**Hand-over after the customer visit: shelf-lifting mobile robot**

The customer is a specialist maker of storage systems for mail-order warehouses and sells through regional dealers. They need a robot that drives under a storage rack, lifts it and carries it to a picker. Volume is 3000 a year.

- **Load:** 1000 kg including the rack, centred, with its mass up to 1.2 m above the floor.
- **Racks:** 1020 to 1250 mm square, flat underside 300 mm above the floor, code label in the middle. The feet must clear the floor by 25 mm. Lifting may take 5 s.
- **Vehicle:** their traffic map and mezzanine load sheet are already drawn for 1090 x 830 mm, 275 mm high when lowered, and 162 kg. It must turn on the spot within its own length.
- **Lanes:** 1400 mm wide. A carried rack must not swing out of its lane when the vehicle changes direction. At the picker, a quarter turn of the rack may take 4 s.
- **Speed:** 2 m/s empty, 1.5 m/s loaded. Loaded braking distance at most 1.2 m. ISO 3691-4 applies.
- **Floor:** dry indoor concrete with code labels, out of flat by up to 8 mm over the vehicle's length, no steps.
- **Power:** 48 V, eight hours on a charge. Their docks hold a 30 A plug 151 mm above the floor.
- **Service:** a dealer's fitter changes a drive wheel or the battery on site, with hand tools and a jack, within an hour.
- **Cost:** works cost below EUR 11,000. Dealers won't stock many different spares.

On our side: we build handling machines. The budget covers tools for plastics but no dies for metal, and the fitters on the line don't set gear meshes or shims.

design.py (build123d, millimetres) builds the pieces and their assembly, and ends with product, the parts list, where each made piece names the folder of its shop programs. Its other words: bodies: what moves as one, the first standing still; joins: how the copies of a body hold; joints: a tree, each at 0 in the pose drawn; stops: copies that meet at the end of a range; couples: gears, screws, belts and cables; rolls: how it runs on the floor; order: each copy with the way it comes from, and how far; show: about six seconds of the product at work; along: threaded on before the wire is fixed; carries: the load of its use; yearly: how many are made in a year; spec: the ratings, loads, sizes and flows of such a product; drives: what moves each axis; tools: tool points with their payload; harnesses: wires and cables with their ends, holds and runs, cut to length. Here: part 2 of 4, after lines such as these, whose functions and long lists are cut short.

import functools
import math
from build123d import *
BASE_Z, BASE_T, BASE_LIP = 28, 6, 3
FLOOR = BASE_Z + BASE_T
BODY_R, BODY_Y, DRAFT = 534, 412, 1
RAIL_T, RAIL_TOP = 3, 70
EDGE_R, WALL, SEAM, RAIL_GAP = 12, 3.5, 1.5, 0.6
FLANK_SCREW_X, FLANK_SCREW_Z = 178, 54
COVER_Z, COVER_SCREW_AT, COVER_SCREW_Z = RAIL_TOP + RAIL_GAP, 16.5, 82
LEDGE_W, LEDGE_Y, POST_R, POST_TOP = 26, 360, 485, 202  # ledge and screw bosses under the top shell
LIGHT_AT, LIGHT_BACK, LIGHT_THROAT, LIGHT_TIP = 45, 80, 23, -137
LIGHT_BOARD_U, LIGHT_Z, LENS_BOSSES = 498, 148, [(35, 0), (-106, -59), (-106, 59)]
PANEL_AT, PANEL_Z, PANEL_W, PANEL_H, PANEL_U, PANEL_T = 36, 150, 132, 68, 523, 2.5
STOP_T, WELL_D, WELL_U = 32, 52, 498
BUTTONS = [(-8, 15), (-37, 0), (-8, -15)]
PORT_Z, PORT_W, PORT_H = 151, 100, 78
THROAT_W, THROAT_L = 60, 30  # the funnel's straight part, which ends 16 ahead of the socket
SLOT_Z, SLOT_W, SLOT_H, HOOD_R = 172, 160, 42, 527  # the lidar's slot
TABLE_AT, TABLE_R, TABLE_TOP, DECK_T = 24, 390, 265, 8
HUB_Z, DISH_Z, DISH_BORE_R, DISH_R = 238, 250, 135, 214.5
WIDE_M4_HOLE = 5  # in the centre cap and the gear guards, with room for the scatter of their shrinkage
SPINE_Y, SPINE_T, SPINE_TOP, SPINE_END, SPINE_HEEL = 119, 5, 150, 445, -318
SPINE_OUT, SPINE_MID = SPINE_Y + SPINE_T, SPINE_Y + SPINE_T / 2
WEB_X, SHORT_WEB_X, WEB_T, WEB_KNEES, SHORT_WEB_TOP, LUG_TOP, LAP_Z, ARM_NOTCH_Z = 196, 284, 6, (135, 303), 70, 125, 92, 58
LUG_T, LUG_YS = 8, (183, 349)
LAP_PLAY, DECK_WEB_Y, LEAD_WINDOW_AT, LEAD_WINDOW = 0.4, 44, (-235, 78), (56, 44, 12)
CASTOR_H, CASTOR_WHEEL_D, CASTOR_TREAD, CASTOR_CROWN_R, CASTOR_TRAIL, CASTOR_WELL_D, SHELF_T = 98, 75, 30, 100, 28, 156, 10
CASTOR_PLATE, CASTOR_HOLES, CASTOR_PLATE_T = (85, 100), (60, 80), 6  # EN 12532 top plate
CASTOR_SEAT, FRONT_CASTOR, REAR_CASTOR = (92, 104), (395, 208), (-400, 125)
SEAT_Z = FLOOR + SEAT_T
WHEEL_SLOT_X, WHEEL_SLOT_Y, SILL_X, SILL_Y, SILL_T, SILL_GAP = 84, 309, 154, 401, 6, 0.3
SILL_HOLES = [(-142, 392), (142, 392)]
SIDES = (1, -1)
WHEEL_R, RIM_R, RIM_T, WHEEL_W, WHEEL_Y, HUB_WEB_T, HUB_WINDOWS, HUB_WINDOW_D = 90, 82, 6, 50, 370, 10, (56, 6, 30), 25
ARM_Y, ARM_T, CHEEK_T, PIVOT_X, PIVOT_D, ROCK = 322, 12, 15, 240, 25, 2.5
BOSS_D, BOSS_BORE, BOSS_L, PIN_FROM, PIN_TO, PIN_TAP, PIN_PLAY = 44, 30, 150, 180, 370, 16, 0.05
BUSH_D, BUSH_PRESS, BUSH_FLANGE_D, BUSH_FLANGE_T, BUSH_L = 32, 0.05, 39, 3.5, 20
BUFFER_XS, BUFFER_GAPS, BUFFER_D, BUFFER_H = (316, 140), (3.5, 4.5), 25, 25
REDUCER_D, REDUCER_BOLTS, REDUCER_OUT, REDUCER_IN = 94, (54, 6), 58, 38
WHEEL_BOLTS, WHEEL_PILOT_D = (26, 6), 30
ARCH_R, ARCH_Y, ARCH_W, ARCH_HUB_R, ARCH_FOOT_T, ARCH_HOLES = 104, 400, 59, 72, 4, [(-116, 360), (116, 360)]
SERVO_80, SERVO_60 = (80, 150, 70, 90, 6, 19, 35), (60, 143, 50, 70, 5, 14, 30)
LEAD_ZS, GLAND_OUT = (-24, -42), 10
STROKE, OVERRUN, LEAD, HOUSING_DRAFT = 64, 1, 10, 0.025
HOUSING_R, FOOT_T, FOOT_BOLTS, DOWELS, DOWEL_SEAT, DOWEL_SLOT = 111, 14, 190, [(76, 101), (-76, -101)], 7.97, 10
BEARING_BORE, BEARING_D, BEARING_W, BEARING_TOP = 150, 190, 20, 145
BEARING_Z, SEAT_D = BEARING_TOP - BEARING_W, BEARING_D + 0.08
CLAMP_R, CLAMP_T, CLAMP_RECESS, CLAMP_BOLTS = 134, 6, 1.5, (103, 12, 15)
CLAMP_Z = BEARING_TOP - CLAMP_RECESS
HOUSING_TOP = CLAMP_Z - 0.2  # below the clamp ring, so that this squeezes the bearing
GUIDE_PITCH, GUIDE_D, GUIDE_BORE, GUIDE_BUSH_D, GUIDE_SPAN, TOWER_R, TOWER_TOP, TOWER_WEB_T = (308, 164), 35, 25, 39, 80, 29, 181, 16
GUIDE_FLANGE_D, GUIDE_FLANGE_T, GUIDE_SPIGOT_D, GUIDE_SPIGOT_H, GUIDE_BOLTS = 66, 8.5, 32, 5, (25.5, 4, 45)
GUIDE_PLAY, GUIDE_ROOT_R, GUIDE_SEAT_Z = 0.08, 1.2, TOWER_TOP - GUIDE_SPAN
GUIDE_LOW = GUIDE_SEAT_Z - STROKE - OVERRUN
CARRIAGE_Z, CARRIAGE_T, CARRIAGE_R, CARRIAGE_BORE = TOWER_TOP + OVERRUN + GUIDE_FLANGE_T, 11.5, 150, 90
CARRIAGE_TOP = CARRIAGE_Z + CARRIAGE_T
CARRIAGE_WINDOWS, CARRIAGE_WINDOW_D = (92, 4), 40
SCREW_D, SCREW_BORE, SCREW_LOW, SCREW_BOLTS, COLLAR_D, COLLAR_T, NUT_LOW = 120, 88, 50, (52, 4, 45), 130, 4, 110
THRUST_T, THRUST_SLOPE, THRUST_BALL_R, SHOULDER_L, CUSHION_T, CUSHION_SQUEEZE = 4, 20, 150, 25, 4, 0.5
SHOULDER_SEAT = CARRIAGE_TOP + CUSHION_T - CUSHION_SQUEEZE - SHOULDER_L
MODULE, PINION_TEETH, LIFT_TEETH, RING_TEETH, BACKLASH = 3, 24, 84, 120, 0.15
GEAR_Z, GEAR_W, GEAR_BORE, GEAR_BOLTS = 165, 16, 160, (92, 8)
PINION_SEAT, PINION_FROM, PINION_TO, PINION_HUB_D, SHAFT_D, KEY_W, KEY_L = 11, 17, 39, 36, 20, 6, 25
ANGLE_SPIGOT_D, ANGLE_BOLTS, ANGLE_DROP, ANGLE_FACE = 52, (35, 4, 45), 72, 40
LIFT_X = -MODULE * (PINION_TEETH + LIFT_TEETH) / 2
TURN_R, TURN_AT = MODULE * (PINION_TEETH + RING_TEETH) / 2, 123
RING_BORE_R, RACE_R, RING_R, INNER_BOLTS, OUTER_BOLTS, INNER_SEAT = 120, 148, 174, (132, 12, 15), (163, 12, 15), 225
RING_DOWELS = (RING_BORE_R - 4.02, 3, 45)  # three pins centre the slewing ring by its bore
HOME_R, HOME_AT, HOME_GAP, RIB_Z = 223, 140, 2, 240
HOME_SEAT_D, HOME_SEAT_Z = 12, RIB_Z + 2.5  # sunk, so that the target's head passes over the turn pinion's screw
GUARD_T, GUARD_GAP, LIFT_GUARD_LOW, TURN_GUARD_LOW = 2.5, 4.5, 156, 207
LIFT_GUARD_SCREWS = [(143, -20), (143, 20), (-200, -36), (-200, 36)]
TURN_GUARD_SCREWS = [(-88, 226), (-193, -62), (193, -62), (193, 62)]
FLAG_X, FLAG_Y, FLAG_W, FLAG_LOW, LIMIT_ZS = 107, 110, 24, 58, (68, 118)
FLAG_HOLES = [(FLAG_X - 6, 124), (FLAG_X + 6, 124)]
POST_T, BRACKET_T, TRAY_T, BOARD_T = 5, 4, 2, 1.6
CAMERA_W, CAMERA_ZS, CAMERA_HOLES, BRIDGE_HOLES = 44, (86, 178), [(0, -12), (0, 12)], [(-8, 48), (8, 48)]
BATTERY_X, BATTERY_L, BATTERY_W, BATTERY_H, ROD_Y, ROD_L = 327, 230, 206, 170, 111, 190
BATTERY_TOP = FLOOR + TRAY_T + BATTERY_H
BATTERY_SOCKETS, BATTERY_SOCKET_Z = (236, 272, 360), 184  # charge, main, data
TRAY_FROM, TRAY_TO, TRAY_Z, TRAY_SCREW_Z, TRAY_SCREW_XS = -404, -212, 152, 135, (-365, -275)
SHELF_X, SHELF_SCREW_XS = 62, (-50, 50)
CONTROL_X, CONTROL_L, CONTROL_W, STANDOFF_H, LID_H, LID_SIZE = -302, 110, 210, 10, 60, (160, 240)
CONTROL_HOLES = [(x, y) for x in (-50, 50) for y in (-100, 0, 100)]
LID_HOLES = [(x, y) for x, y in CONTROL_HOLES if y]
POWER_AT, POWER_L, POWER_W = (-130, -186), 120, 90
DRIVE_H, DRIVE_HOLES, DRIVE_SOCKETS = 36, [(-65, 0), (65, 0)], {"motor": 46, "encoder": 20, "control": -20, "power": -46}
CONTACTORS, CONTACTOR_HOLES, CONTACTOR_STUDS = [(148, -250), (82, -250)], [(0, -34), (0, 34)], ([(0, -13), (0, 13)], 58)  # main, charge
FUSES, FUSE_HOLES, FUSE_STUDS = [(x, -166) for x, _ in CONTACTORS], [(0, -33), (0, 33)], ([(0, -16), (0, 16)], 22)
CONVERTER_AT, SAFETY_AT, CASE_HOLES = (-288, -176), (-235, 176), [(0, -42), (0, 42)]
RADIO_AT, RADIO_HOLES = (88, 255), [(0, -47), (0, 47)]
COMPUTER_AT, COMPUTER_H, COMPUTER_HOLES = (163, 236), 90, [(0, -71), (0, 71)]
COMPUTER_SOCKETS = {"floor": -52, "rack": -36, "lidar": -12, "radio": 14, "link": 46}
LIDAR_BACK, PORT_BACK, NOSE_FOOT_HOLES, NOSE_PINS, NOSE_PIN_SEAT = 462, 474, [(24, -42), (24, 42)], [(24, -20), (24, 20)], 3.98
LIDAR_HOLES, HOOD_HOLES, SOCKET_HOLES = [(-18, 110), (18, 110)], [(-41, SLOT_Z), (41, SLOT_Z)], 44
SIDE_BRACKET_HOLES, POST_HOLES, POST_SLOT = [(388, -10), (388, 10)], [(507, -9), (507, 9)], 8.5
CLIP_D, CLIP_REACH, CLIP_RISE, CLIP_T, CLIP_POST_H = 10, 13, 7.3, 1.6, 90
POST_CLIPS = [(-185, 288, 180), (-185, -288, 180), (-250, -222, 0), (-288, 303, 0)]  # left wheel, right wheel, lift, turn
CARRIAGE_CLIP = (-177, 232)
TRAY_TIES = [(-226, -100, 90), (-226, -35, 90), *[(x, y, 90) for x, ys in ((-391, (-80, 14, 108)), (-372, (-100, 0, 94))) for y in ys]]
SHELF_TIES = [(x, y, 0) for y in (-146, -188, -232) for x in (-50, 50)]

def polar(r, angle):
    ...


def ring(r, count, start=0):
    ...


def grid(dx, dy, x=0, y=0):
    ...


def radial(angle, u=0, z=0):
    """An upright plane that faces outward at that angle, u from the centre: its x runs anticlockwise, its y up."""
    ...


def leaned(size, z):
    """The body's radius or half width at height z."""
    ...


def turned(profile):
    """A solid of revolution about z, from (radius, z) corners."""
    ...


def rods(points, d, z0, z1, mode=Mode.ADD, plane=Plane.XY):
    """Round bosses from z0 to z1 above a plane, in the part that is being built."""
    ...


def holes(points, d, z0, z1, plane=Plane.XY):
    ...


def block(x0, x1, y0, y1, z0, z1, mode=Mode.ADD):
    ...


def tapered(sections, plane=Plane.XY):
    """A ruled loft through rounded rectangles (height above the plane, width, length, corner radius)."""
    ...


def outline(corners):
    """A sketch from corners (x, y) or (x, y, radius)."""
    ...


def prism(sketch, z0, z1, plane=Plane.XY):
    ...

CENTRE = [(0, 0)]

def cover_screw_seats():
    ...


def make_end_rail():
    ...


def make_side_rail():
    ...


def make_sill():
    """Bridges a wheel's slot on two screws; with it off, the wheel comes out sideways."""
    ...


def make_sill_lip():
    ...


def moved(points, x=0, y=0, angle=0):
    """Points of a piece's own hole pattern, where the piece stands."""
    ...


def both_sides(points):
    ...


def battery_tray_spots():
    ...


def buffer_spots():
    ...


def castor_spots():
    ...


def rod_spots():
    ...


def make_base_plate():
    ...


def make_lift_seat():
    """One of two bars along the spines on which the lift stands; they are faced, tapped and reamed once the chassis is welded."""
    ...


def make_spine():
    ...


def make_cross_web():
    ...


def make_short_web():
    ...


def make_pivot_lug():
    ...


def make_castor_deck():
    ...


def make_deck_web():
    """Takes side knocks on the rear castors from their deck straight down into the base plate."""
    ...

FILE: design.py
def archway(sections):
    """A drafted arch about the axle that stands on the base plate, from (z, radius) sections; y is up."""
    with BuildPart() as solid:
        for z, r in sections:
            with BuildSketch(Plane.XY.offset(z)):
                with BuildLine():
                    Polyline((-r, WHEEL_R), (-r, FLOOR), (r, FLOOR), (r, WHEEL_R))
                    ThreePointArc((r, WHEEL_R), (0, WHEEL_R + r), (-r, WHEEL_R))
                make_face()
        loft(ruled=True)
    return solid.part


def arch_body(grow):
    return archway([(0, ARCH_R + 1.5 + grow), (ARCH_W + grow, ARCH_R + grow)])


def arch_blank():
    top, toe = ARCH_W + GUARD_T, ARCH_HOLES[1][0] + 9
    with BuildPart() as arch:
        for z, x, high in ((0, toe, ARCH_FOOT_T + 1.5), (top, toe - 1.2, ARCH_FOOT_T)):
            with BuildSketch(Plane.XY.offset(z)):
                add(outline([(-x, FLOOR), (x, FLOOR), (x, FLOOR + high), (-x, FLOOR + high)]))
        loft(ruled=True)
        add(arch_body(GUARD_T))
        add([arch_body(0), archway([(ARCH_W, ARCH_HUB_R), (top, ARCH_HUB_R + 0.1)])], mode=Mode.SUBTRACT)
    return arch.part


def make_wheel_arch():
    """Keeps what the tyre throws out of the electrics; it is open toward the flank."""
    with BuildPart() as arch:
        add(arch_blank())
        for d, low in ((5.5, FLOOR), (11, FLOOR + ARCH_FOOT_T)):
            holes([(x, ARCH_Y - y) for x, y in ARCH_HOLES], d, -low - 6, -low, Plane.XZ)
    return arch.part


# ---------------------------------------------------------------- lift

def guide_spots():
    return grid(*GUIDE_PITCH)


def guide_places():
    return [(x, y, math.degrees(math.atan2(y, x))) for x, y in guide_spots()]


def guide_screw_spots():
    return [p for place in guide_places() for p in moved(ring(*GUIDE_BOLTS), *place)]


def wall(r, z, top=BEARING_TOP):
    """A point of a drafted wall of the lift housing, whose radius at the top is r."""
    return r + (top - z) * HOUSING_DRAFT, z


def housing_hollows(stock=0):
    """The drum's inside with the cables' notch, and the inside of each tower below its bushes."""
    low, top, r = SEAT_Z - stock, HOUSING_TOP + stock, GUIDE_BUSH_D / 2 + 3
    drum = turned([(0, low), wall(HOUSING_R - 8, low), wall(HOUSING_R - 8, 100), wall(88, 117), wall(88, top), (0, top)])
    notch = prism(outline([(-15 - stock / 9, low), (15 + stock / 9, low), (13, SEAT_Z + 18, 8), (-13, SEAT_Z + 18, 8)]), 95, 132, Plane.YZ)
    return [drum + notch, *[Pos(*p) * turned([(0, low), wall(r, low, GUIDE_SEAT_Z), (r, GUIDE_SEAT_Z), (0, GUIDE_SEAT_Z)]) for p in guide_spots()]]


def housing_outside(stock=0):
    """Drum, foot and four guide towers, with that much metal left on the top and bottom faces."""
    low, top, web_top = SEAT_Z - stock, HOUSING_TOP + stock, BEARING_TOP - 6
    with BuildPart() as casting:
        add(turned([(0, low), wall(HOUSING_R, low), wall(HOUSING_R, top), (0, top)]))
        add(tapered([(z, 2 * wall(108, z)[0], 2 * wall(108, z)[0], wall(12, z)[0]) for z in (low, SEAT_Z + FOOT_T + 1.5)]))
        side = [wall(TOWER_WEB_T / 2, z) for z in (low, web_top)]
        for x, y, angle in guide_places():
            add(prism(outline(side + [(-t, z) for t, z in side[::-1]]), 100, math.hypot(x, y), radial(angle)))
        with Locations(*guide_spots()):
            add(turned([(0, low), wall(TOWER_R, low, TOWER_TOP), wall(TOWER_R, TOWER_TOP + stock, TOWER_TOP), (0, TOWER_TOP + stock)]))
    return casting.part


def make_lift_housing():
    foot = SEAT_Z + FOOT_T
    with BuildPart() as housing:
        add(housing_outside())
        add(housing_hollows(), mode=Mode.SUBTRACT)
        holes(CENTRE, SEAT_D, BEARING_Z, HOUSING_TOP)
        holes(guide_spots(), GUIDE_BUSH_D, GUIDE_SEAT_Z, TOWER_TOP)
        chamfer([e for e in housing.edges().filter_by(GeomType.CIRCLE) if e.arc_center.Z > BEARING_Z + 1 and round(2 * e.radius) in (BEARING_D, GUIDE_BUSH_D)], 0.5)
        holes(ring(*CLAMP_BOLTS), 5, HOUSING_TOP - 12, HOUSING_TOP)
        holes(grid(FOOT_BOLTS, FOOT_BOLTS), 9, SEAT_Z, foot)
        holes(grid(FOOT_BOLTS, FOOT_BOLTS), 16, foot, foot + 2)
        holes(DOWELS[:1], 8, SEAT_Z, foot + 2)
        with BuildSketch(Plane.XY.offset(SEAT_Z)):
            with Locations(DOWELS[1]):
                SlotOverall(DOWEL_SLOT, 8.02, rotation=math.degrees(math.atan2(*DOWELS[0][::-1])))  # points at the first dowel
        extrude(amount=FOOT_T + 2, mode=Mode.SUBTRACT)
    return housing.part


def ears(spots, width=14):
    """A lug from the middle of a piece toward each of those points."""
    with BuildSketch() as lugs:
        for x, y in spots:
            SlotCenterPoint((0.8 * x, 0.8 * y), (x, y), width)
    return lugs.sketch


def make_clamp_ring():
    """Clamps the nut bearing and is centred by it; the lift's reducer hangs in its tongue, which fixes the centre distance of the mesh."""
    with BuildPart() as clamp:
        with BuildSketch():
            Circle(CLAMP_R)
            Rectangle(300, 2 * SPINE_Y - 4, mode=Mode.INTERSECT)
            with Locations((LIFT_X, 0)):
                RectangleRounded(92, 88, 8)
            with Locations(*grid(FOOT_BOLTS, FOOT_BOLTS)):
                Circle(7.5, mode=Mode.SUBTRACT)  # the housing's screws and their key pass here
            add(ears(LIFT_GUARD_SCREWS[:2]))
        extrude(amount=CLAMP_T)
        holes(LIFT_GUARD_SCREWS, 4, 0, CLAMP_T)
        holes(CENTRE, BEARING_D - 10, 0, CLAMP_T)
        holes(CENTRE, SEAT_D, 0, CLAMP_RECESS)
        holes(ring(*CLAMP_BOLTS), 5.5, 0, CLAMP_T)
        holes([(LIFT_X, 0)], ANGLE_SPIGOT_D, 0, CLAMP_T)
        holes(moved(ring(*ANGLE_BOLTS), LIFT_X), 6.6, 0, CLAMP_T)
    return clamp.part


def gear(teeth):
    """A 20 degree involute wheel with a tooth on +x."""
    pitch = MODULE * teeth / 2
    base, root, tip = pitch * math.cos(math.radians(20)), pitch - 1.25 * MODULE, pitch + MODULE

    def half(r):
        a, p = math.acos(min(base / r, 1)), math.radians(20)
        return math.degrees((math.pi * MODULE / 2 - BACKLASH) / (2 * pitch) + math.tan(p) - p - math.tan(a) + a)
    foot = max(base, root)
    radii = (foot, (foot + tip) / 2, tip)
    edges = []
    for k in range(teeth):
        at, after = 360 * k / teeth, 360 * (k + 1) / teeth
        for way in (-1, 1):
            edges.append(Edge.make_three_point_arc(*[polar(r, at + way * half(r)) for r in radii]))
            if foot > root:
                edges.append(Edge.make_line(polar(root, at + way * half(foot)), polar(foot, at + way * half(foot))))
        edges.append(Edge.make_three_point_arc(*[polar(tip, at + way * half(tip)) for way in (-1, 0, 1)]))
        edges.append(Edge.make_line(polar(root, at + half(foot)), polar(root, after - half(foot))))
    return Face(Wire(edges))


def make_lift_gear():
    with BuildPart() as wheel:
        extrude(gear(LIFT_TEETH), amount=GEAR_W, dir=(0, 0, 1))
        holes(CENTRE, GEAR_BORE, 0, GEAR_W)
        holes(ring(*GEAR_BOLTS), 6.6, 0, GEAR_W)
    return wheel.part


def make_pinion():
    with BuildPart() as pinion:
        extrude(Pos(0, 0, PINION_FROM) * gear(PINION_TEETH), amount=PINION_TO - PINION_FROM, dir=(0, 0, 1))
        rods(CENTRE, PINION_HUB_D, PINION_SEAT, PINION_FROM)
        holes(CENTRE, SHAFT_D, PINION_SEAT, PINION_TO)
        block(0, SHAFT_D / 2 + 2.8, -KEY_W / 2, KEY_W / 2, PINION_SEAT, PINION_TO, Mode.SUBTRACT)  # DIN 6885 keyway
    return pinion.part


def make_guide_post():
    top, flange = CARRIAGE_Z + GUIDE_SPIGOT_H, CARRIAGE_Z - GUIDE_FLANGE_T
    with BuildPart() as post:
        rods(CENTRE, GUIDE_D - GUIDE_PLAY, GUIDE_LOW, flange)
        rods(CENTRE, GUIDE_FLANGE_D, flange, CARRIAGE_Z)
        rods(CENTRE, GUIDE_SPIGOT_D - PIN_PLAY, CARRIAGE_Z, top)
        rims = post.edges().filter_by(GeomType.CIRCLE).sort_by(Axis.Z)
        chamfer([rims[0], rims[-1]], 1)
        fillet(post.edges().sort_by_distance((GUIDE_D / 2, 1, flange))[0], GUIDE_ROOT_R)
        holes(CENTRE, GUIDE_BORE, GUIDE_LOW, top)
        holes(ring(*GUIDE_BOLTS), 8, flange, CARRIAGE_Z)
    return post.part


def washer(outer, inner, t):
    with BuildPart() as disc:
        rods(CENTRE, outer, 0, t)
        holes(CENTRE, inner, 0, t)
    return disc.part


def thrust_cone(r):
    """The height of the thrust ring's conical seat at radius r."""
    return CARRIAGE_Z - THRUST_T - (r - CARRIAGE_BORE / 2) * math.tan(math.radians(THRUST_SLOPE))


def make_thrust_ring():
    """Lies greased between the carriage and the screw's spherical end, and is free to tilt and slide."""
    inner, outer = CARRIAGE_BORE / 2, SCREW_D / 2
    with BuildPart() as seat:
        add(turned([(inner, thrust_cone(inner)), (outer, thrust_cone(outer)), (outer, CARRIAGE_Z), (inner, CARRIAGE_Z)]))
        holes(ring(*SCREW_BOLTS), 9, thrust_cone(outer), CARRIAGE_Z)
    return seat.part


def make_carriage():
    turn, home = polar(TURN_R, TURN_AT), polar(HOME_R, HOME_AT)
    with BuildPart() as carriage:
        with BuildSketch():
            Circle(CARRIAGE_R)
            for x, y in guide_spots():
                sx, sy = math.copysign(1, x), math.copysign(1, y)
                ear = [(0, 0), (135, 25), (202, 50, 12), (190, 118, 30), (70, 126)]
                add(outline([(sx * u, sy * v, *r) for u, v, *r in ear][::round(sx * sy)]))
            add(outline([(-40, 130), (-78, 240, 14), (-188, 242, 10), (-188, 90)]))
            with Locations((FLAG_X - 10, FLAG_Y)):
                RectangleRounded(FLAG_W + 24, 46, 5)
        extrude(amount=CARRIAGE_T)
        holes(CENTRE, CARRIAGE_BORE, 0, CARRIAGE_T)
        holes(ring(*CARRIAGE_WINDOWS), CARRIAGE_WINDOW_D, 0, CARRIAGE_T)
        holes([turn], ANGLE_SPIGOT_D, 0, CARRIAGE_T)
        holes(guide_spots(), GUIDE_SPIGOT_D, 0, CARRIAGE_T)
        holes([home], 12.5, 0, CARRIAGE_T)
        holes(guide_screw_spots() + ring(*SCREW_BOLTS), 9, 0, CARRIAGE_T)
        holes(ring(*INNER_BOLTS), 8, 0, CARRIAGE_T)
        holes(ring(*RING_DOWELS), DOWEL_SEAT, 0, CARRIAGE_T)
        holes(moved(ring(*ANGLE_BOLTS), *turn), 6.6, 0, CARRIAGE_T)
        holes([CARRIAGE_CLIP], 5, 0, CARRIAGE_T)
        holes(FLAG_HOLES + TURN_GUARD_SCREWS, 4, 0, CARRIAGE_T)
    return carriage.part


def guard_drum(teeth, low, top, grow):
    """The room that a guard leaves round a gear, or with grow its outside."""
    r = MODULE * (teeth + 2) / 2 + GUARD_GAP + grow
    return turned([(0, low), (r + 0.6, low), (r, top + 1 + grow), (0, top + 1 + grow)])


def lift_guard_body(grow):
    heights = LIFT_GUARD_LOW, CLAMP_Z + PINION_TO
    return guard_drum(LIFT_TEETH, *heights, grow) + Pos(LIFT_X, 0) * guard_drum(PINION_TEETH, *heights, grow)


def turn_guard_body(grow):
    heights = TURN_GUARD_LOW, CARRIAGE_Z + PINION_TO
    return guard_drum(RING_TEETH, *heights, grow) + Pos(*polar(TURN_R, TURN_AT)) * guard_drum(PINION_TEETH, *heights, grow)


def gear_guard(body, screws, foot, low, bore, pinion):
    """A hood over a gear and its pinion, on four feet."""
    with BuildPart() as guard:
        add(body(GUARD_T))
        add(prism(ears(screws), low, low + GUARD_T))
        rods(screws, 9, foot, low)
        add(body(0), mode=Mode.SUBTRACT)
        holes(CENTRE, bore, low, RIB_Z)
        holes([pinion], 30, low, RIB_Z)
        holes(screws, WIDE_M4_HOLE, foot, low + GUARD_T)
    return guard.part


def make_lift_guard():
    return gear_guard(lift_guard_body, LIFT_GUARD_SCREWS, CLAMP_Z + CLAMP_T, LIFT_GUARD_LOW, 2 * GEAR_BOLTS[0] + 20, (LIFT_X, 0))


def make_turn_guard():
    return gear_guard(turn_guard_body, TURN_GUARD_SCREWS, CARRIAGE_TOP, TURN_GUARD_LOW, 2 * RING_R + 6, polar(TURN_R, TURN_AT))


# ---------------------------------------------------------------- bent brackets
# A path is one face of the sheet as (x, z) corners; the metal lies to its left, and bends have a radius of one thickness.

def bent(path, t, y0, y1):
    line = [Vector(*p) for p in path]
    ways = [(b - a).normalized() for a, b in zip(line, line[1:])]
    lefts = [Vector(-w.Y, w.X) for w in ways]
    near, far = [path[0]], [tuple(line[0] + lefts[0] * t)[:2]]
    for p, m, n, way in zip(line[1:], lefts, lefts[1:], ways[1:]):
        up, q = m.dot(way) > 0, p + (m + n) * (t / (1 + m.dot(n)))
        near.append((p.X, p.Y, 2 * t if up else t))
        far.append((q.X, q.Y, t if up else 2 * t))
    return prism(outline([*near, path[-1], tuple(line[-1] + lefts[-1] * t)[:2], *far[::-1]]), -y1, -y0, Plane.XZ)


def tie_slots(ties, z):
    """Two slots with a bridge between them for each cable tie."""
    with Locations(*[Location((x, y, z), (0, 0, a)) for x, y, a in ties]), Locations((0, -6), (0, 6)):
        Box(8, 4, 4 * TRAY_T, mode=Mode.SUBTRACT)


def across(points):
    """Points of the chassis, as a bracket sees them that is turned a quarter turn to the left."""
    return [(p[1], -p[0], *(a - 90 for a in p[2:])) for p in points]


SIDE_BRACKET_PATH = [(378, FLOOR), (BODY_Y - WALL, FLOOR), (leaned(BODY_Y - WALL, 68), 68)]
POST_PATH = [(496, FLOOR), (BODY_R - WALL - 0.32, FLOOR), (leaned(BODY_R - WALL - 0.32, POST_TOP), POST_TOP), (POST_R - 10, POST_TOP)]
NOSE_PATH = [(38, FLOOR + BRACKET_T), (0, FLOOR + BRACKET_T), (0, 196)]
BRIDGE_PATH = [(CAMERA_W / 2, 198), (CAMERA_W / 2, BASE_Z), (58, BASE_Z)]
FLAG_PATH = [(FLAG_Y + 22, CARRIAGE_Z), (FLAG_Y - BRACKET_T, CARRIAGE_Z), (FLAG_Y - BRACKET_T, FLAG_LOW)]
TRAY_PATH = [(-SPINE_OUT, 124), (-SPINE_OUT, TRAY_Z), (SPINE_OUT, TRAY_Z), (SPINE_OUT, 124)]
SHELF_PATH = [(-252, TRAY_Z), (-SPINE_OUT - TRAY_T, TRAY_Z), (-SPINE_OUT - TRAY_T, 124)]
BATTERY_TRAY_PATH = [(BATTERY_X + s * (BATTERY_L / 2 + TRAY_T + 0.5), FLOOR + z) for s, z in ((-1, 24), (-1, 0), (1, 0), (1, 24))]
BATTERY_BAR_PATH = [(BATTERY_X + s * 18, BATTERY_TOP + z) for s, z in ((-1, 16), (-1, 0), (1, 0), (1, 16))]


def make_side_bracket():
    with BuildPart() as bracket:
        add(bent(SIDE_BRACKET_PATH, POST_T, -18, 18))
        holes(SIDE_BRACKET_HOLES, 5.5, FLOOR, FLOOR + POST_T)
        with Locations(radial(0, leaned(BODY_Y, FLANK_SCREW_Z), FLANK_SCREW_Z).location * Rot(-DRAFT, 0, 0)):
            Cylinder(5 / 2, 20, mode=Mode.SUBTRACT)
    return bracket.part


def make_cover_post():
    with BuildPart() as post:
        add(bent(POST_PATH, POST_T, -18, 18))
        with BuildSketch(Plane.XY.offset(FLOOR)):
            with Locations(*POST_HOLES):
                SlotOverall(POST_SLOT, 5.5)  # for setting the seam between cover and top shell
        extrude(amount=POST_T, mode=Mode.SUBTRACT)
        holes(POST_HOLES, 10.5, POST_TOP - POST_T, POST_TOP)  # the foot screws and their driver pass here
        holes([(POST_R, 0)], 5, POST_TOP - POST_T, POST_TOP)
        with Locations(Rot(0, 0, COVER_SCREW_AT) * cover_screw_seats()[0]):
            Cylinder(5 / 2, 20, mode=Mode.SUBTRACT)
    return post.part


def socket_spots():
    return grid(SOCKET_HOLES, SOCKET_HOLES, 0, PORT_Z)


def make_nose_bracket():
    """One bracket for both ends: it carries the lidar at the front and the charging socket at the rear."""
    with BuildPart() as bracket:
        add(bent(NOSE_PATH, BRACKET_T, -55, 55))
        holes(NOSE_FOOT_HOLES, 5.5, FLOOR, FLOOR + BRACKET_T)
        holes(NOSE_PINS, 4.1, FLOOR, FLOOR + BRACKET_T)
        holes(LIDAR_HOLES, 4.5, -BRACKET_T, 0, Plane.YZ)
        holes(HOOD_HOLES + socket_spots(), 4, -BRACKET_T, 0, Plane.YZ)
        block(-BRACKET_T, 0, -15, 15, PORT_Z - 20, PORT_Z + 20, Mode.SUBTRACT)
    return bracket.part


def make_camera_bridge_leg():
    with BuildPart() as leg:
        add(bent(BRIDGE_PATH, BRACKET_T, -16, 16))
        holes(across(BRIDGE_HOLES), 5.5, BASE_Z, BASE_Z + BRACKET_T)
        holes([(u, z + v) for z in CAMERA_ZS for u, v in CAMERA_HOLES], 4.5, 20, 30, Plane.YZ)
    return leg.part


def make_limit_flag():
    with BuildPart() as flag:
        add(bent(FLAG_PATH, BRACKET_T, -FLAG_X - FLAG_W / 2, -FLAG_X + FLAG_W / 2))
        holes(across(FLAG_HOLES), 4.5, CARRIAGE_Z - BRACKET_T, CARRIAGE_Z)
    return flag.part


def make_board_tray():
    with BuildPart() as tray:
        add(bent(TRAY_PATH, TRAY_T, -TRAY_TO, -TRAY_FROM))
        holes(across(moved(CONTROL_HOLES, CONTROL_X)), 4.2, TRAY_Z, TRAY_Z + TRAY_T)
        holes([(-x, TRAY_SCREW_Z) for x in TRAY_SCREW_XS], 5.5, -130, 130, Plane.YZ)
        tie_slots(across(TRAY_TIES), TRAY_Z)
    return tray.part


def make_board_lid():
    """Keeps hands, and what falls from the rack, off the control board."""
    with BuildPart() as lid:
        with BuildSketch():
            RectangleRounded(*LID_SIZE, 10)
        extrude(amount=TRAY_T)
        holes(LID_HOLES, 3.4, 0, TRAY_T)
    return lid.part


def make_cable_shelf():
    with BuildPart() as shelf:
        add(bent(SHELF_PATH, TRAY_T, -SHELF_X, SHELF_X))
        holes([(-x, TRAY_SCREW_Z) for x in SHELF_SCREW_XS], 5.5, -130, -120, Plane.YZ)
        tie_slots(across(SHELF_TIES), TRAY_Z)
    return shelf.part


def make_battery_tray():
    with BuildPart() as tray:
        add(bent(BATTERY_TRAY_PATH, TRAY_T, 1 - SPINE_Y, SPINE_Y - 1))
        holes(battery_tray_spots(), 5.5, FLOOR, FLOOR + TRAY_T)
        holes(rod_spots(), 6.6, FLOOR, FLOOR + TRAY_T)
    return tray.part


def make_battery_bar():
    with BuildPart() as bar:
        add(bent(BATTERY_BAR_PATH, TRAY_T, -ROD_Y - 11, ROD_Y + 11))
        holes(rod_spots(), 6.6, BATTERY_TOP, BATTERY_TOP + TRAY_T)
    return bar.part


# ---------------------------------------------------------------- hoods behind the end covers, and boards

def hood_body(grow):
    return tapered([(LIDAR_BACK + PANEL_T - grow, 104 + 2 * grow, SLOT_H - 4 + 2 * grow, 6 + grow), (BODY_R, SLOT_W + 10 + 2 * grow, SLOT_H + 2 * grow, 8 + grow)], radial(0, 0, SLOT_Z))


def hood_openings():
    with BuildPart() as steel:
        block(LIDAR_BACK - 1, LIDAR_BACK + PANEL_T, -25.5, 25.5, SLOT_Z - 30, SLOT_Z + 16)
        with BuildSketch(Plane.XY.offset(SLOT_Z - 30)):
            add(outline([(LIDAR_BACK, -25.5), (LIDAR_BACK + 54, -25, 24), (LIDAR_BACK + 54, 25, 24), (LIDAR_BACK, 25.5)]))
        extrude(amount=14)
        rods(HOOD_HOLES, 4.5, LIDAR_BACK - 1, LIDAR_BACK + PANEL_T, plane=Plane.YZ)
    return steel.part


def make_lidar_hood():
    with BuildPart() as hood:
        add(hood_body(PANEL_T))
        add([hood_body(0), hood_openings()], mode=Mode.SUBTRACT)
        rods(CENTRE, 2 * HOOD_R, 0, 300, Mode.INTERSECT)
    return hood.part


def funnel_body(grow):
    """The taper centres the dock's plug, and the throat guides it straight on to the socket."""
    back = PORT_BACK + PANEL_T
    sections = [(back - grow, THROAT_W, THROAT_W, 3), (back + THROAT_L - grow / 3, THROAT_W + 1.2, THROAT_W + 1.2, 3.6), (BODY_R - grow / 3, PORT_W + 6, PORT_H + 4, 4)]
    return tapered([(u, w + 2 * grow, h + 2 * grow, r + grow) for u, w, h, r in sections], radial(0, 0, PORT_Z))


def funnel_openings():
    with BuildPart() as steel:
        block(PORT_BACK - 1, PORT_BACK + PANEL_T, -15, 15, PORT_Z - 20, PORT_Z + 20)
        rods(socket_spots(), 4.5, PORT_BACK - 1, PORT_BACK + PANEL_T, plane=Plane.YZ)
    return steel.part


def make_charging_funnel():
    with BuildPart() as funnel:
        add(funnel_body(PANEL_T))
        add([funnel_body(0), funnel_openings()], mode=Mode.SUBTRACT)
        rods(CENTRE, 2 * HOOD_R, 0, 300, Mode.INTERSECT)
    return funnel.part


LIGHT_BOARD_EDGE = [(-114, -65), (48, -65), (48, 65), (-114, 65), (-114, 47), (12, 47, 2), (12, -47, 2), (-114, -47)]


def make_light_board():
    with BuildPart() as board:
        extrude(outline(LIGHT_BOARD_EDGE), amount=BOARD_T, dir=(0, 0, 1))
        holes(LENS_BOSSES, 3.2, 0, BOARD_T)
    return board.part


def bare_board(length, width, spots):
    with BuildPart() as board:
        with BuildSketch():
            RectangleRounded(length, width, 3)
        extrude(amount=BOARD_T)
        holes(spots, 3.2, 0, BOARD_T)
    return board.part


def make_control_board():
    return bare_board(CONTROL_L, CONTROL_W, CONTROL_HOLES)


def make_power_board():
    return bare_board(POWER_L, POWER_W, grid(POWER_L - 10, POWER_W - 10))


# ---------------------------------------------------------------- bought drive parts

def servo_bolts(frame):
    return ring(frame[3] / 2, 4, 45)


def rotor_discs(frame):
    """Magnet drum, brake disc and encoder disc: diameter, from, to."""
    size, length = frame[:2]
    return [(0.5 * size, -20, -0.52 * length), (0.65 * size, -0.68 * length, -0.68 * length - 4), (0.5 * size, 18 - length, 16 - length)]


def servo_case(frame):
    """Stator housing with brake and encoder at its rear and a terminal box with two glands on +x; the flange's face is z = 0."""
    size, length, spigot, _, screw, shaft, _ = frame
    with BuildPart() as case:
        with BuildSketch():
            RectangleRounded(size, size, 4)
        extrude(amount=-8)
        for z0, z1, less in ((-8, -0.58 * length, 0), (-0.58 * length, -0.84 * length, 2), (-0.84 * length, -length, 6)):
            with BuildSketch(Plane.XY.offset(z0)):
                Rectangle(size - less, size - less)
                with Locations(*grid(size, size)):
                    RectangleRounded(5 * screw, 5 * screw, screw, mode=Mode.SUBTRACT)
            extrude(amount=z1 - z0)
        rods(CENTRE, spigot - 0.04, 0, 3)
        block(size / 2, size / 2 + 5, -13, 13, -52, -14)
        rods([(0, z) for z in LEAD_ZS], 16, size / 2, size / 2 + GLAND_OUT, plane=Plane.YZ)
        holes(servo_bolts(frame), 1.1 * screw, -8, 0)
        holes(CENTRE, shaft + 0.1, -length + 10, 3)
        for d, z0, z1 in rotor_discs(frame):
            holes(CENTRE, d + 1, z0 + 0.5, z1 - 0.5)
    return case.part


def servo_rotor(frame):
    _, length, _, _, _, shaft, out = frame
    with BuildPart() as rotor:
        rods(CENTRE, shaft, -length + 10.1, out)
        for d, z0, z1 in rotor_discs(frame):
            rods(CENTRE, d, z0, z1)
        block(0, shaft / 2 + 2, -2.5, 2.5, 9, out)
    return rotor.part


def input_hub(frame, end):
    """A reducer's keyed input, in the motor's coordinates."""
    shaft, out = frame[5:]
    with BuildPart() as hub:
        rods(CENTRE, shaft + 11, 5, out + 2)
        rods(CENTRE, 14, out, end)
        holes(CENTRE, shaft, 5, out)
        block(0, shaft / 2 + 2.2, -2.5, 2.5, 5, out, Mode.SUBTRACT)
    return hub.part


def make_wheel_reducer_case():
    with BuildPart() as case:
        with BuildSketch(Plane.XY.offset(-REDUCER_IN)):
            RectangleRounded(SERVO_80[0], SERVO_80[0], 4)
        extrude(amount=REDUCER_IN - 8)
        rods(CENTRE, 122, -10, 0)
        rods(CENTRE, REDUCER_D, 0, 50)
        holes(CENTRE, SERVO_80[2], -REDUCER_IN, 3.5 - REDUCER_IN)
        holes(CENTRE, 30.1, -REDUCER_IN, 30)
        holes(CENTRE, 70.1, 30, 50)
        holes(ring(*REDUCER_BOLTS), 6, -10, 0)
        holes(servo_bolts(SERVO_80), 6, -REDUCER_IN, 15 - REDUCER_IN)
    return case.part


def make_wheel_reducer_output():
    with BuildPart() as flange:
        rods(CENTRE, 70, 30.1, REDUCER_OUT)
        rods(CENTRE, WHEEL_PILOT_D - 0.04, REDUCER_OUT, REDUCER_OUT + 5)
        holes(CENTRE, 14.2, 30, 42.1)
        holes(ring(*WHEEL_BOLTS), 8, REDUCER_OUT - 14, REDUCER_OUT)
    return flange.part


ANGLE_INPUT = Plane((-ANGLE_FACE, 0, -ANGLE_DROP), x_dir=(0, 1, 0), z_dir=(1, 0, 0))


def make_angle_reducer_case():
    with BuildPart() as case:
        block(-ANGLE_FACE, 32, -32, 32, -ANGLE_DROP - 32, -40)
        rods(CENTRE, 80, -40, 0)
        rods(CENTRE, ANGLE_SPIGOT_D - 0.1, 0, 3)
        holes(CENTRE, 25.1, -30, 3)
        holes(CENTRE, 16, -ANGLE_DROP - 12, -30)
        holes(ring(*ANGLE_BOLTS), 6, -14, 0)
        holes(CENTRE, SERVO_60[2], 0, 3.5, ANGLE_INPUT)
        holes(CENTRE, 25.1, 0, 34, ANGLE_INPUT)
        holes(servo_bolts(SERVO_60), 5, 0, 12, ANGLE_INPUT)
    return case.part


def make_key():
    with BuildPart() as key:
        with BuildSketch(Plane.YZ.offset(SHAFT_D / 2 - 3.5)):
            with Locations((0, (PINION_SEAT + PINION_TO) / 2)):
                SlotOverall(KEY_L, KEY_W, rotation=90)
        extrude(amount=KEY_W)
    return key.part


def make_angle_reducer_output():
    with BuildPart() as shaft:
        rods(CENTRE, 14, -ANGLE_DROP - 10, -29)
        rods(CENTRE, 25, -29.9, PINION_SEAT)
        rods(CENTRE, SHAFT_D - 0.02, PINION_SEAT, PINION_TO - 0.5)
        add(make_key(), mode=Mode.SUBTRACT)
        holes(CENTRE, 6, PINION_TO - 17, PINION_TO)
    return shaft.part

def make_ball_screw():
    """Its upper end is a sphere that touches the thrust ring's cone; the collar at its lower end is the lift's upper stop."""
    rise, touch = polar(THRUST_BALL_R, THRUST_SLOPE)
    with BuildPart() as screw:
        rods(CENTRE, SCREW_D, SCREW_LOW, CARRIAGE_Z)
        with Locations((0, 0, thrust_cone(touch) - rise)):
            Sphere(THRUST_BALL_R, mode=Mode.INTERSECT)
        rods(CENTRE, COLLAR_D, SCREW_LOW, SCREW_LOW + COLLAR_T)
        holes(CENTRE, SCREW_BORE, SCREW_LOW, CARRIAGE_Z)
        holes(ring(*SCREW_BOLTS), 10, SHOULDER_SEAT, CARRIAGE_Z)
        holes(ring(*SCREW_BOLTS), 6, SHOULDER_SEAT - 14, SHOULDER_SEAT)
    return screw.part


def make_ball_nut():
    seat, low, bore, pilot = BEARING_BORE / 2, NUT_LOW, SCREW_D / 2 + 0.1, GEAR_BORE / 2 - 0.02
    with BuildPart() as nut:
        add(turned([(bore, low), (seat - 1, low), (seat, low + 1), (seat, BEARING_TOP),
                    (seat + 6, BEARING_TOP), (seat + 6, GEAR_Z - 10), (103, GEAR_Z - 10), (103, GEAR_Z), (pilot, GEAR_Z), (pilot, GEAR_Z + 8), (bore, GEAR_Z + 8)]))
        holes(CENTRE, COLLAR_D + 2, low, SCREW_LOW + STROKE + COLLAR_T + OVERRUN)  # the raised screw's collar enters here
        holes(ring(*GEAR_BOLTS), 6, GEAR_Z - 10, GEAR_Z)
    return nut.part


def make_lock_ring():
    with BuildPart() as lock:
        add(washer(BEARING_BORE + 15, BEARING_BORE, 12))
        with PolarLocations(BEARING_BORE / 2 + 7.5, 4):
            Box(6, 12, 24, mode=Mode.SUBTRACT)
    return lock.part


def raceway(r, z):
    """The vee in which two rings of a four-point bearing meet."""
    return [(r, z - 4), (r + 4, z), (r, z + 4)]


def make_bearing_inner():
    return turned([(BEARING_BORE / 2, 0), (83, 0), *raceway(83, BEARING_W / 2), (83, BEARING_W), (BEARING_BORE / 2, BEARING_W)])


def make_bearing_outer():
    return turned([(BEARING_D / 2, 0), (83.1, 0), *raceway(83.1, BEARING_W / 2), (83.1, BEARING_W), (BEARING_D / 2, BEARING_W)])


def make_slewing_inner():
    r, top = RACE_R - 0.1, HUB_Z - 5
    with BuildPart() as inner:
        add(turned([(RING_BORE_R, CARRIAGE_TOP), (r, CARRIAGE_TOP), *raceway(r, 218), (r, top), (RING_BORE_R, top)]))
        holes(ring(*INNER_BOLTS), 9, CARRIAGE_TOP, top)
        holes(ring(*INNER_BOLTS), 14.5, INNER_SEAT, top)
    return inner.part


def make_slewing_outer():
    low = CARRIAGE_Z + PINION_FROM
    with BuildPart() as outer:
        extrude(Pos(0, 0, low) * gear(RING_TEETH), amount=PINION_TO - PINION_FROM, dir=(0, 0, 1))
        rods(CENTRE, 2 * RING_R, low, HUB_Z)
        add(turned([(0, low), (RACE_R, low), *raceway(RACE_R, 218), (RACE_R, HUB_Z), (0, HUB_Z)]), mode=Mode.SUBTRACT)
        holes(ring(*OUTER_BOLTS), 8, HUB_Z - 17, HUB_Z)
    return outer.part


def make_pivot_bush():
    """The flange stands on z = 0 and the sleeve goes down."""
    r = (BUSH_D + BUSH_PRESS) / 2
    return turned([(PIVOT_D / 2, -BUSH_L), (r, -BUSH_L), (r, 0), (BUSH_FLANGE_D / 2, 0), (BUSH_FLANGE_D / 2, BUSH_FLANGE_T), (PIVOT_D / 2, BUSH_FLANGE_T)])


def make_guide_bush():
    return washer(GUIDE_BUSH_D + BUSH_PRESS, GUIDE_D, BUSH_L)


def make_buffer():
    return turned([(0, -BASE_T), (3, -BASE_T), (3, 0), (BUFFER_D / 2, 0), (BUFFER_D / 2, BUFFER_H - 4), (4, BUFFER_H), (0, BUFFER_H)])


def make_castor_plate():
    with BuildPart() as plate:
        with BuildSketch(Plane.XY.offset(CASTOR_H)):
            RectangleRounded(*CASTOR_PLATE, 8)
        extrude(amount=-CASTOR_PLATE_T)
        rods(CENTRE, 50, CASTOR_H - 16, CASTOR_H)
        holes(grid(*CASTOR_HOLES), 9, CASTOR_H - CASTOR_PLATE_T, CASTOR_H)
    return plate.part


def make_castor_fork():
    axle = CASTOR_WHEEL_D / 2
    with BuildPart() as fork:
        rods(CENTRE, 74, CASTOR_H - 20, CASTOR_H - 10.5)
        holes(CENTRE, 50.1, CASTOR_H - 16.1, CASTOR_H)
        add(prism(outline([(-34, CASTOR_H - 20), (-CASTOR_TRAIL - 14, axle - 14, 12), (10 - CASTOR_TRAIL, axle - 14, 12), (24, CASTOR_H - 20)]), -7, 7, Plane.XZ))
        holes([(-CASTOR_TRAIL, axle)], 12.1, -8, 8, Plane.XZ)
    return fork.part


def make_castor_wheels():
    """Hard, crowned treads, which swivel under full load with little scrub."""
    r, w = CASTOR_WHEEL_D / 2, CASTOR_TREAD + 7
    shoulder = r - CASTOR_CROWN_R + math.sqrt(CASTOR_CROWN_R ** 2 - (CASTOR_TREAD / 2 - 2) ** 2)
    with BuildPart() as wheels:
        with BuildSketch(Plane.XZ):
            with BuildLine():
                Polyline((shoulder, w - 2), (r - 3, w), (r - 10, w), (r - 12, w - 3), (0, w - 3), (0, 0), (6, 0), (6, 7.2), (r - 3, 7.2), (shoulder, 9))
                ThreePointArc((shoulder, 9), (r, w - CASTOR_TREAD / 2), (shoulder, w - 2))
            make_face()
            mirror(about=Plane.XZ)
        revolve(axis=Axis.Z)
    return wheels.part


# ---------------------------------------------------------------- bought electrics

def make_battery():
    with BuildPart() as pack:
        block(BATTERY_X - BATTERY_L / 2, BATTERY_X + BATTERY_L / 2, -BATTERY_W / 2, BATTERY_W / 2, FLOOR + TRAY_T, BATTERY_TOP)
        fillet(pack.edges(), 4)
        for x, w in zip(BATTERY_SOCKETS, (26, 26, 16)):
            block(x - w / 2, x + w / 2, -BATTERY_W / 2 - 4, 0, BATTERY_SOCKET_Z - 8, BATTERY_SOCKET_Z + 8)
        with Locations((BATTERY_X - 75, 0, BATTERY_TOP), (BATTERY_X + 75, 0, BATTERY_TOP)):
            Box(36, 110, 24, mode=Mode.SUBTRACT)
            Box(10, 110, 4, align=(Align.CENTER, Align.CENTER, Align.MAX))  # carrying handles
        with Locations((BATTERY_X + BATTERY_L / 2, 0, BATTERY_TOP - 50)):
            Box(40, 110, 50, mode=Mode.SUBTRACT)
            Box(4, 110, 12, align=(Align.MAX, Align.CENTER, Align.CENTER))  # the handle by which it is drawn out
    return pack.part


def footed_box(length, width, height, spots):
    """A case on a 3 mm foot with two holes for M4."""
    with BuildPart() as case:
        with BuildSketch():
            RectangleRounded(max(length, 2 * spots[1][0] + 10), max(width, 2 * spots[1][1] + 10), 3)
        extrude(amount=3)
        with BuildSketch():
            RectangleRounded(length, width, 3)
        extrude(amount=height)
        holes(spots, 4.5, 0, 3)
    return case.part


def make_servo_drive():
    with BuildPart() as drive:
        add(footed_box(118, 64, DRIVE_H, DRIVE_HOLES))
        for x, w in zip(DRIVE_SOCKETS.values(), (24, 28, 22, 20)):
            block(x - 7, x + 7, -w / 2, w / 2, DRIVE_H, DRIVE_H + 4)
        with Locations(*[(0, s * 32, z) for s in SIDES for z in (9, 16, 23, 30)]):
            Box(104, 8, 3.5, mode=Mode.SUBTRACT)
    return drive.part


def studs(spots, z):
    """M6 terminal studs, each on a hexagon seat whose top is at z."""
    with BuildPart() as terminals:
        with BuildSketch(Plane.XY.offset(z)):
            with Locations(*spots):
                RegularPolygon(5, 6, major_radius=False)
        extrude(amount=-4)
        rods(spots, 6, z, z + 10)
    return terminals.part


def make_contactor():
    with BuildPart() as contactor:
        add(footed_box(30, 30, 6, CONTACTOR_HOLES))
        rods(CENTRE, 54, 0, 54)
        block(-6, 6, -29, 0, 29, 41)
        add(studs(*CONTACTOR_STUDS))
    return contactor.part


def make_fuse_holder():
    with BuildPart() as holder:
        add(footed_box(26, 54, 18, FUSE_HOLES))
        block(-6, 6, -8, 8, 18, 26)
        add(studs(*FUSE_STUDS))
    return holder.part


def make_converter():
    with BuildPart() as converter:
        add(footed_box(54, 72, 28, CASE_HOLES))
        with Locations((0, 0, 28)), GridLocations(7, 0, 6, 1):
            Box(3.5, 80, 10, mode=Mode.SUBTRACT)
    return converter.part


def make_radio():
    with BuildPart() as radio:
        add(footed_box(60, 82, 26, RADIO_HOLES))
        with Locations((-16, 28), (16, 28)):
            add(turned([(0, 26), (5, 26), (5, 55), (3.5, 135), (0, 135)]))
        block(-26, 26, -33, -17, 26, 30)
    return radio.part


def make_computer():
    """It stands on edge, with its fins upright and its sockets on top."""
    with BuildPart() as computer:
        add(footed_box(44, 130, COMPUTER_H, COMPUTER_HOLES))
        with Locations((-22, 0, COMPUTER_H / 2 + 6)), GridLocations(0, 10, 1, 12):
            Box(12, 6, COMPUTER_H, mode=Mode.SUBTRACT)
        for y in COMPUTER_SOCKETS.values():
            block(-9, 9, y - 7, y + 7, COMPUTER_H, COMPUTER_H + 1)
    return computer.part


def make_safety_controller():
    with BuildPart() as controller:
        add(footed_box(96, 72, 36, CASE_HOLES))
        block(-50, 0, -18, 18, 13, 23)
    return controller.part


def make_camera():
    """A code reader that looks along +z, with a ring of LEDs round its lens."""
    with BuildPart() as camera:
        Box(26, CAMERA_W, 44)
        add(turned([(0, 22), (21, 22), (21, 30), (9, 30), (8, 27), (0, 28)]))
        rods(ring(15, 12), 4, 30, 31)
        block(0, 14, -5, 5, -3, 3)
        for s in SIDES:
            holes(CAMERA_HOLES, 4, s * CAMERA_W / 2, s * (CAMERA_W / 2 - 8), Plane.XZ)
    return camera.part


def make_lidar():
    with BuildPart() as lidar:
        block(0, 56, -28, 28, 96, 147)
        fillet(lidar.edges().filter_by(Axis.Z).group_by(Axis.X)[-1], 12)
        with Locations((28, 0)):
            add(turned([(0, 147), (24, 147), (24, 158), (21, 183), (18, 186), (0, 186)]))
        holes(LIDAR_HOLES, 4, 0, 8, Plane.YZ)
        rods([(16, 110)], 8, -32, 32, plane=Plane.XZ)
    return lidar.part


def make_charging_socket():
    at = radial(0, PORT_BACK + PANEL_T, PORT_Z)
    with BuildPart() as socket:
        add(tapered([(0, 54, 54, 3), (3, 54, 54, 3)], at))
        add(tapered([(-26, 29, 39, 3), (14, 29, 39, 3)], at))
        holes([(0, -11), (0, 11)], 11, 0, 14, at)
        rods([(0, -11), (0, 11)], 6, 0, 11, plane=at)
        holes([(-9, 0), (0, 0), (9, 0)], 4, 4, 14, at)
        holes(grid(SOCKET_HOLES, SOCKET_HOLES), 4.5, 0, 3, at)
    return socket.part


def make_proximity_switch():
    """The sensing face is z = 0."""
    return turned([(0, 0), (6, 0), (6, -48), (4, -48), (4, -52), (0, -52)])


def make_stop_body():
    return turned([(0, -13), (11, -13), (11, 0), (14.75, 0), (14.75, 10), (13.75, 11), (9.1, 11), (9.1, 5), (0, 5)])


def make_stop_head():
    with BuildPart() as head:
        rods(CENTRE, 42, 24, 37)
        fillet(head.edges().group_by(Axis.Z)[-1], 4)
        rods(CENTRE, 18, 10, 24)
    return head.part


def make_stop_contacts():
    with BuildPart() as contacts:
        block(-14.75, 14.75, -14.75, 14.75, -19, -13)
        for s in SIDES:
            block(-19, 19, s * 0.15, s * 10, -47, -19)
        holes(grid(28, 10), 4.5, -47, -41)
    return contacts.part


def make_push_button():
    with BuildPart() as button:
        add(turned([(0, -30), (8.5, -30), (8.5, -16), (9.5, -16), (9.5, 0), (11, 0), (11, 1.2), (10.2, 2), (7.6, 2), (7.6, 1), (7.2, 1), (7.2, 2.3), (0, 2.3)]))
        with Locations((-4.75, 0, -33.5), (4.75, 0, -33.5)):
            Box(0.5, 2.8, 7)
    return button.part


def make_antistatic_strap():
    with BuildPart() as strap:
        add(bent([(12, BASE_Z), (-14, BASE_Z), (-50, 2.6)], 3, -12, 12))
        holes(CENTRE, 5.5, BASE_Z - 3, BASE_Z)
    return strap.part


def make_grommet():
    w, h, r = LEAD_WINDOW
    with BuildPart() as grommet:
        for out, z0, z1, mode in ((0, 0, SPINE_T, Mode.ADD), (1.5, -2, 0, Mode.ADD), (1.5, SPINE_T, SPINE_T + 2, Mode.ADD), (-2.5, -2, SPINE_T + 2, Mode.SUBTRACT)):
            with BuildSketch(Plane.XY.offset(z0)):
                RectangleRounded(w + 2 * out, h + 2 * out, r + out)
            extrude(amount=z1 - z0, mode=mode)
    return grommet.part


def make_tie_mount():
    with BuildPart() as mount:
        block(-9.5, 9.5, -9.5, 9.5, 0, 1.5)
        block(-5, 5, -3, 3, 1.5, 5)
        block(-2.8, 2.8, -3, 3, 1.5, 3.6, Mode.SUBTRACT)
    return mount.part


def make_lead_clip():
    """A P-clip, closed: its screw stands on the origin, and the bundle runs along y."""
    loop = [(-CLIP_REACH, CLIP_RISE)]
    with BuildPart() as clip:
        rods(loop, 2 * CLIP_RISE, -6, 6, plane=Plane.XZ)
        block(-CLIP_REACH, 6, -6, 6, 0, CLIP_T)
        holes(loop, CLIP_D, -6, 6, Plane.XZ)
        holes(CENTRE, 5.3, 0, CLIP_T)
    return clip.part


# ---------------------------------------------------------------- fasteners

def hexagon(flats, z0, z1):
    with BuildPart() as bar:
        with BuildSketch(Plane.XY.offset(z0)):
            RegularPolygon(flats / 2, 6, major_radius=False)
        extrude(amount=z1 - z0)
    return bar.part


def shank(d, length):
    return [(0, -length), (0.38 * d, -length), (d / 2, 0.12 * d - length), (d / 2, 0)]


@functools.cache
def cap_screw(d, length):
    head, key = {4: (7, 3), 5: (8.5, 4), 6: (10, 5), 8: (13, 6)}[d]
    with BuildPart() as screw:
        add(turned([*shank(d, length), (head / 2, 0), (head / 2, 0.9 * d), (0.45 * head, d), (0, d)]))
        add(hexagon(key, 0.45 * d, d), mode=Mode.SUBTRACT)
    return screw.part


@functools.cache
def button_screw(d, length):
    head, key = {3: (5.7, 2), 4: (7.6, 2.5), 5: (9.5, 3), 6: (10.5, 4), 8: (14, 5)}[d]
    with BuildPart() as screw:
        with BuildSketch(Plane.XZ):
            with BuildLine():
                Polyline((0.4 * d, 0.55 * d), (0, 0.55 * d), *shank(d, length), (head / 2, 0), (head / 2, 0.08 * d))
                RadiusArc((head / 2, 0.08 * d), (0.4 * d, 0.55 * d), -0.6 * head)
            make_face()
        revolve(axis=Axis.Z)
        add(hexagon(key, 0.22 * d, d), mode=Mode.SUBTRACT)
    return screw.part


def make_tapping_screw():
    with BuildPart() as screw:
        add(turned([(0, -9.5), (0.3, -9.5), (1.45, -7.2), (1.45, 0), (2.75, 0), (2.75, 1.4), (1.8, 2.4), (0, 2.4)]))
        block(-1.4, 1.4, -0.35, 0.35, 1.1, 3, Mode.SUBTRACT)
        block(-0.35, 0.35, -1.4, 1.4, 1.1, 3, Mode.SUBTRACT)
    return screw.part


def nut(d, flats, height):
    with BuildPart() as part:
        add(hexagon(flats, 0, height))
        holes(CENTRE, d, 0, height)
    return part.part


def make_lock_nut():
    with BuildPart() as part:
        add(nut(6, 10, 5.2))
        add(turned([(3, 5.2), (4.7, 5.2), (4, 7), (3, 7)]))
    return part.part


def make_terminal_nut():
    """Its moulded cap covers the stud and the ring terminal."""
    with BuildPart() as part:
        add(hexagon(13, 0, 13))
        holes(CENTRE, 6, 0, 11)
    return part.part


def hex_standoff(d, flats, height):
    with BuildPart() as standoff:
        add(hexagon(flats, 0, height))
        rods(CENTRE, d, -6, 0)
        holes(CENTRE, d, height - 2 * d - 1, height)
    return standoff.part


def dowel(d, length):
    with BuildPart() as pin:
        rods(CENTRE, d, 0, length)
        chamfer(pin.edges().filter_by(GeomType.CIRCLE), min(d / 10, 0.6))
    return pin.part


def make_shoulder_screw():
    with BuildPart() as screw:
        add(turned([*shank(6, 11), (4, 0), (4, SHOULDER_L), (6.5, SHOULDER_L), (6.5, SHOULDER_L + 5.5), (0, SHOULDER_L + 5.5)]))
        add(hexagon(4, SHOULDER_L + 2.2, SHOULDER_L + 5.5), mode=Mode.SUBTRACT)
    return screw.part


def make_thumb_screw():
    return turned([*shank(5, 10), (5, 0), (5, 7.5), (10, 7.5), (10, 11.5), (0, 11.5)])


def make_threaded_rod():
    return turned([(0, 0), (3, 0), (3, -ROD_L), (0, -ROD_L)])


# ---------------------------------------------------------------- where things stand

def at_height(points, z):
    return [Pos(x, y, z) for x, y in points]


def upright_y(y0, t, side):
    """For a flat piece drawn in x and z, whose thickness starts y0 from the middle on that side."""
    return Plane.XZ.offset(-y0 - t if side > 0 else y0).location


def on_each(frames, places):
    return [frame * place for frame in frames for place in places]


OVER, QUARTER = Rot(180, 0, 0), Rot(0, 0, 90)
ENDS = [Rot(0, 0, 0), Rot(0, 0, 180)]
TABLE = Rot(0, 0, TABLE_AT)
AXLES = [Plane((0, s * ARM_Y, WHEEL_R), x_dir=(-1, 0, 0), z_dir=(0, s, 0)).location for s in SIDES]
WHEELS = on_each(AXLES, [Pos(0, 0, WHEEL_Y - ARM_Y)])
WHEEL_MOTORS = on_each(AXLES, [Pos(0, 0, -REDUCER_IN)])
PIVOTS = [Plane((PIVOT_X, 0, WHEEL_R), x_dir=(-s, 0, 0), z_dir=(0, s, 0)).location for s in SIDES]
CASTORS = at_height(castor_spots(), 0)
LIFT_UNIT, TURN_UNIT = Pos(LIFT_X, 0, CLAMP_Z), Pos(*polar(TURN_R, TURN_AT), CARRIAGE_Z)
ANGLE_MOTORS = [LIFT_UNIT * ANGLE_INPUT.location * Rot(0, 0, 180), TURN_UNIT * ANGLE_INPUT.location * QUARTER]
PINIONS = [LIFT_UNIT * Rot(0, 0, 180 / PINION_TEETH), TURN_UNIT * Rot(0, 0, TURN_AT + 180 / PINION_TEETH)]
CAMERAS = [Pos(0, 0, CAMERA_ZS[0]) * OVER, Pos(0, 0, CAMERA_ZS[1])]
LIMITS = [Plane((FLAG_X, 0, z), x_dir=(1, 0, 0), z_dir=(0, -1, 0)).location for z in LIMIT_ZS]
HOME = Pos(*polar(HOME_R, HOME_AT))
SENSORS = [*on_each(LIMITS, [Pos(0, 0, -FLAG_Y - 2)]), HOME * Pos(0, 0, HOME_SEAT_Z - 6 - HOME_GAP)]
SENSOR_NUTS = [*on_each(LIMITS, [Pos(0, 0, -SPINE_OUT - 4), Pos(0, 0, -SPINE_Y)]), HOME * Pos(0, 0, CARRIAGE_Z - 4), HOME * Pos(0, 0, CARRIAGE_TOP)]
PANELS = on_each(ENDS, [radial(PANEL_AT, 0, PANEL_Z).location])
STOPS = on_each(PANELS, [Pos(STOP_T, 0, WELL_U)])
START_BUTTONS, DARK_BUTTONS = on_each(PANELS, at_height(BUTTONS[:1], PANEL_U)), on_each(PANELS, at_height(BUTTONS[1:], PANEL_U))
LIGHTS = on_each(ENDS, [radial(s * LIGHT_AT, LIGHT_BOARD_U - BOARD_T, LIGHT_Z).location * Rot(0, 0, 90 - 90 * s) for s in SIDES])
STUDS = on_each(at_height(FUSES, FLOOR), at_height(*FUSE_STUDS)) + on_each(at_height(CONTACTORS, FLOOR), at_height(*CONTACTOR_STUDS))
CLIPS = [*[Location((x, y, FLOOR + CLIP_POST_H), (0, 0, a)) for x, y, a in POST_CLIPS], Pos(*CARRIAGE_CLIP, CARRIAGE_Z) * OVER]
FORWARD = Plane.YZ.location
CONTROL_Z, POWER_Z = TRAY_Z + STANDOFF_H, FLOOR + STANDOFF_H
LID_Z = CONTROL_Z + BOARD_T + LID_H


def spine_screws(xs, side):
    return [Plane((x, side * (SPINE_OUT + TRAY_T), TRAY_SCREW_Z), z_dir=(0, side, 0)).location for x in xs]


def placed(piece, places):
    return [place * piece for place in places]


if __name__ == "__main__":
    assembly = Compound(children=[
        Location() * make_base_plate(),  # Base plate-1
        *placed(make_spine(), [upright_y(SPINE_Y, SPINE_T, s) for s in SIDES]),  # Spine
        Plane.YZ.offset(WEB_X).location * make_cross_web(),  # Cross web-1
        *placed(make_short_web(), [Plane.YZ.offset(SHORT_WEB_X).location, radial(180, -SHORT_WEB_X - WEB_T).location]),  # Short web
        *placed(make_pivot_lug(), [upright_y(y, LUG_T, s) for s in SIDES for y in LUG_YS]),  # Pivot lug
        Plane.YZ.offset(REAR_CASTOR[0] - WEB_T / 2).location * make_deck_web(),  # Deck web-1
        Pos(0, 0, CASTOR_H) * make_castor_deck(),  # Castor deck-1
        *placed(make_end_rail(), ENDS),  # End rail
        *placed(make_side_rail(), on_each(ENDS, [upright_y(BODY_Y - RAIL_T, RAIL_T, s) for s in SIDES])),  # Side rail
        *placed(make_lift_seat(), ENDS),  # Lift seat
        *placed(make_sill(), ENDS),  # Sill
        *placed(make_sill_lip(), ENDS),  # Sill lip
        *placed(cap_screw(6, 12), at_height(both_sides(SILL_HOLES), FLOOR + SILL_T)),  # Sill screw
        *placed(make_wheel_arch(), on_each(ENDS, [Plane.XZ.offset(-ARCH_Y).location])),  # Wheel arch
        *placed(button_screw(5, 10), at_height(both_sides(ARCH_HOLES), FLOOR + ARCH_FOOT_T)),  # Arch screw
        upright_y(SPINE_Y, SPINE_T, -1) * Pos(*LEAD_WINDOW_AT) * make_grommet(),  # Grommet-1
        *placed(make_buffer(), at_height(buffer_spots(), FLOOR)),  # Buffer
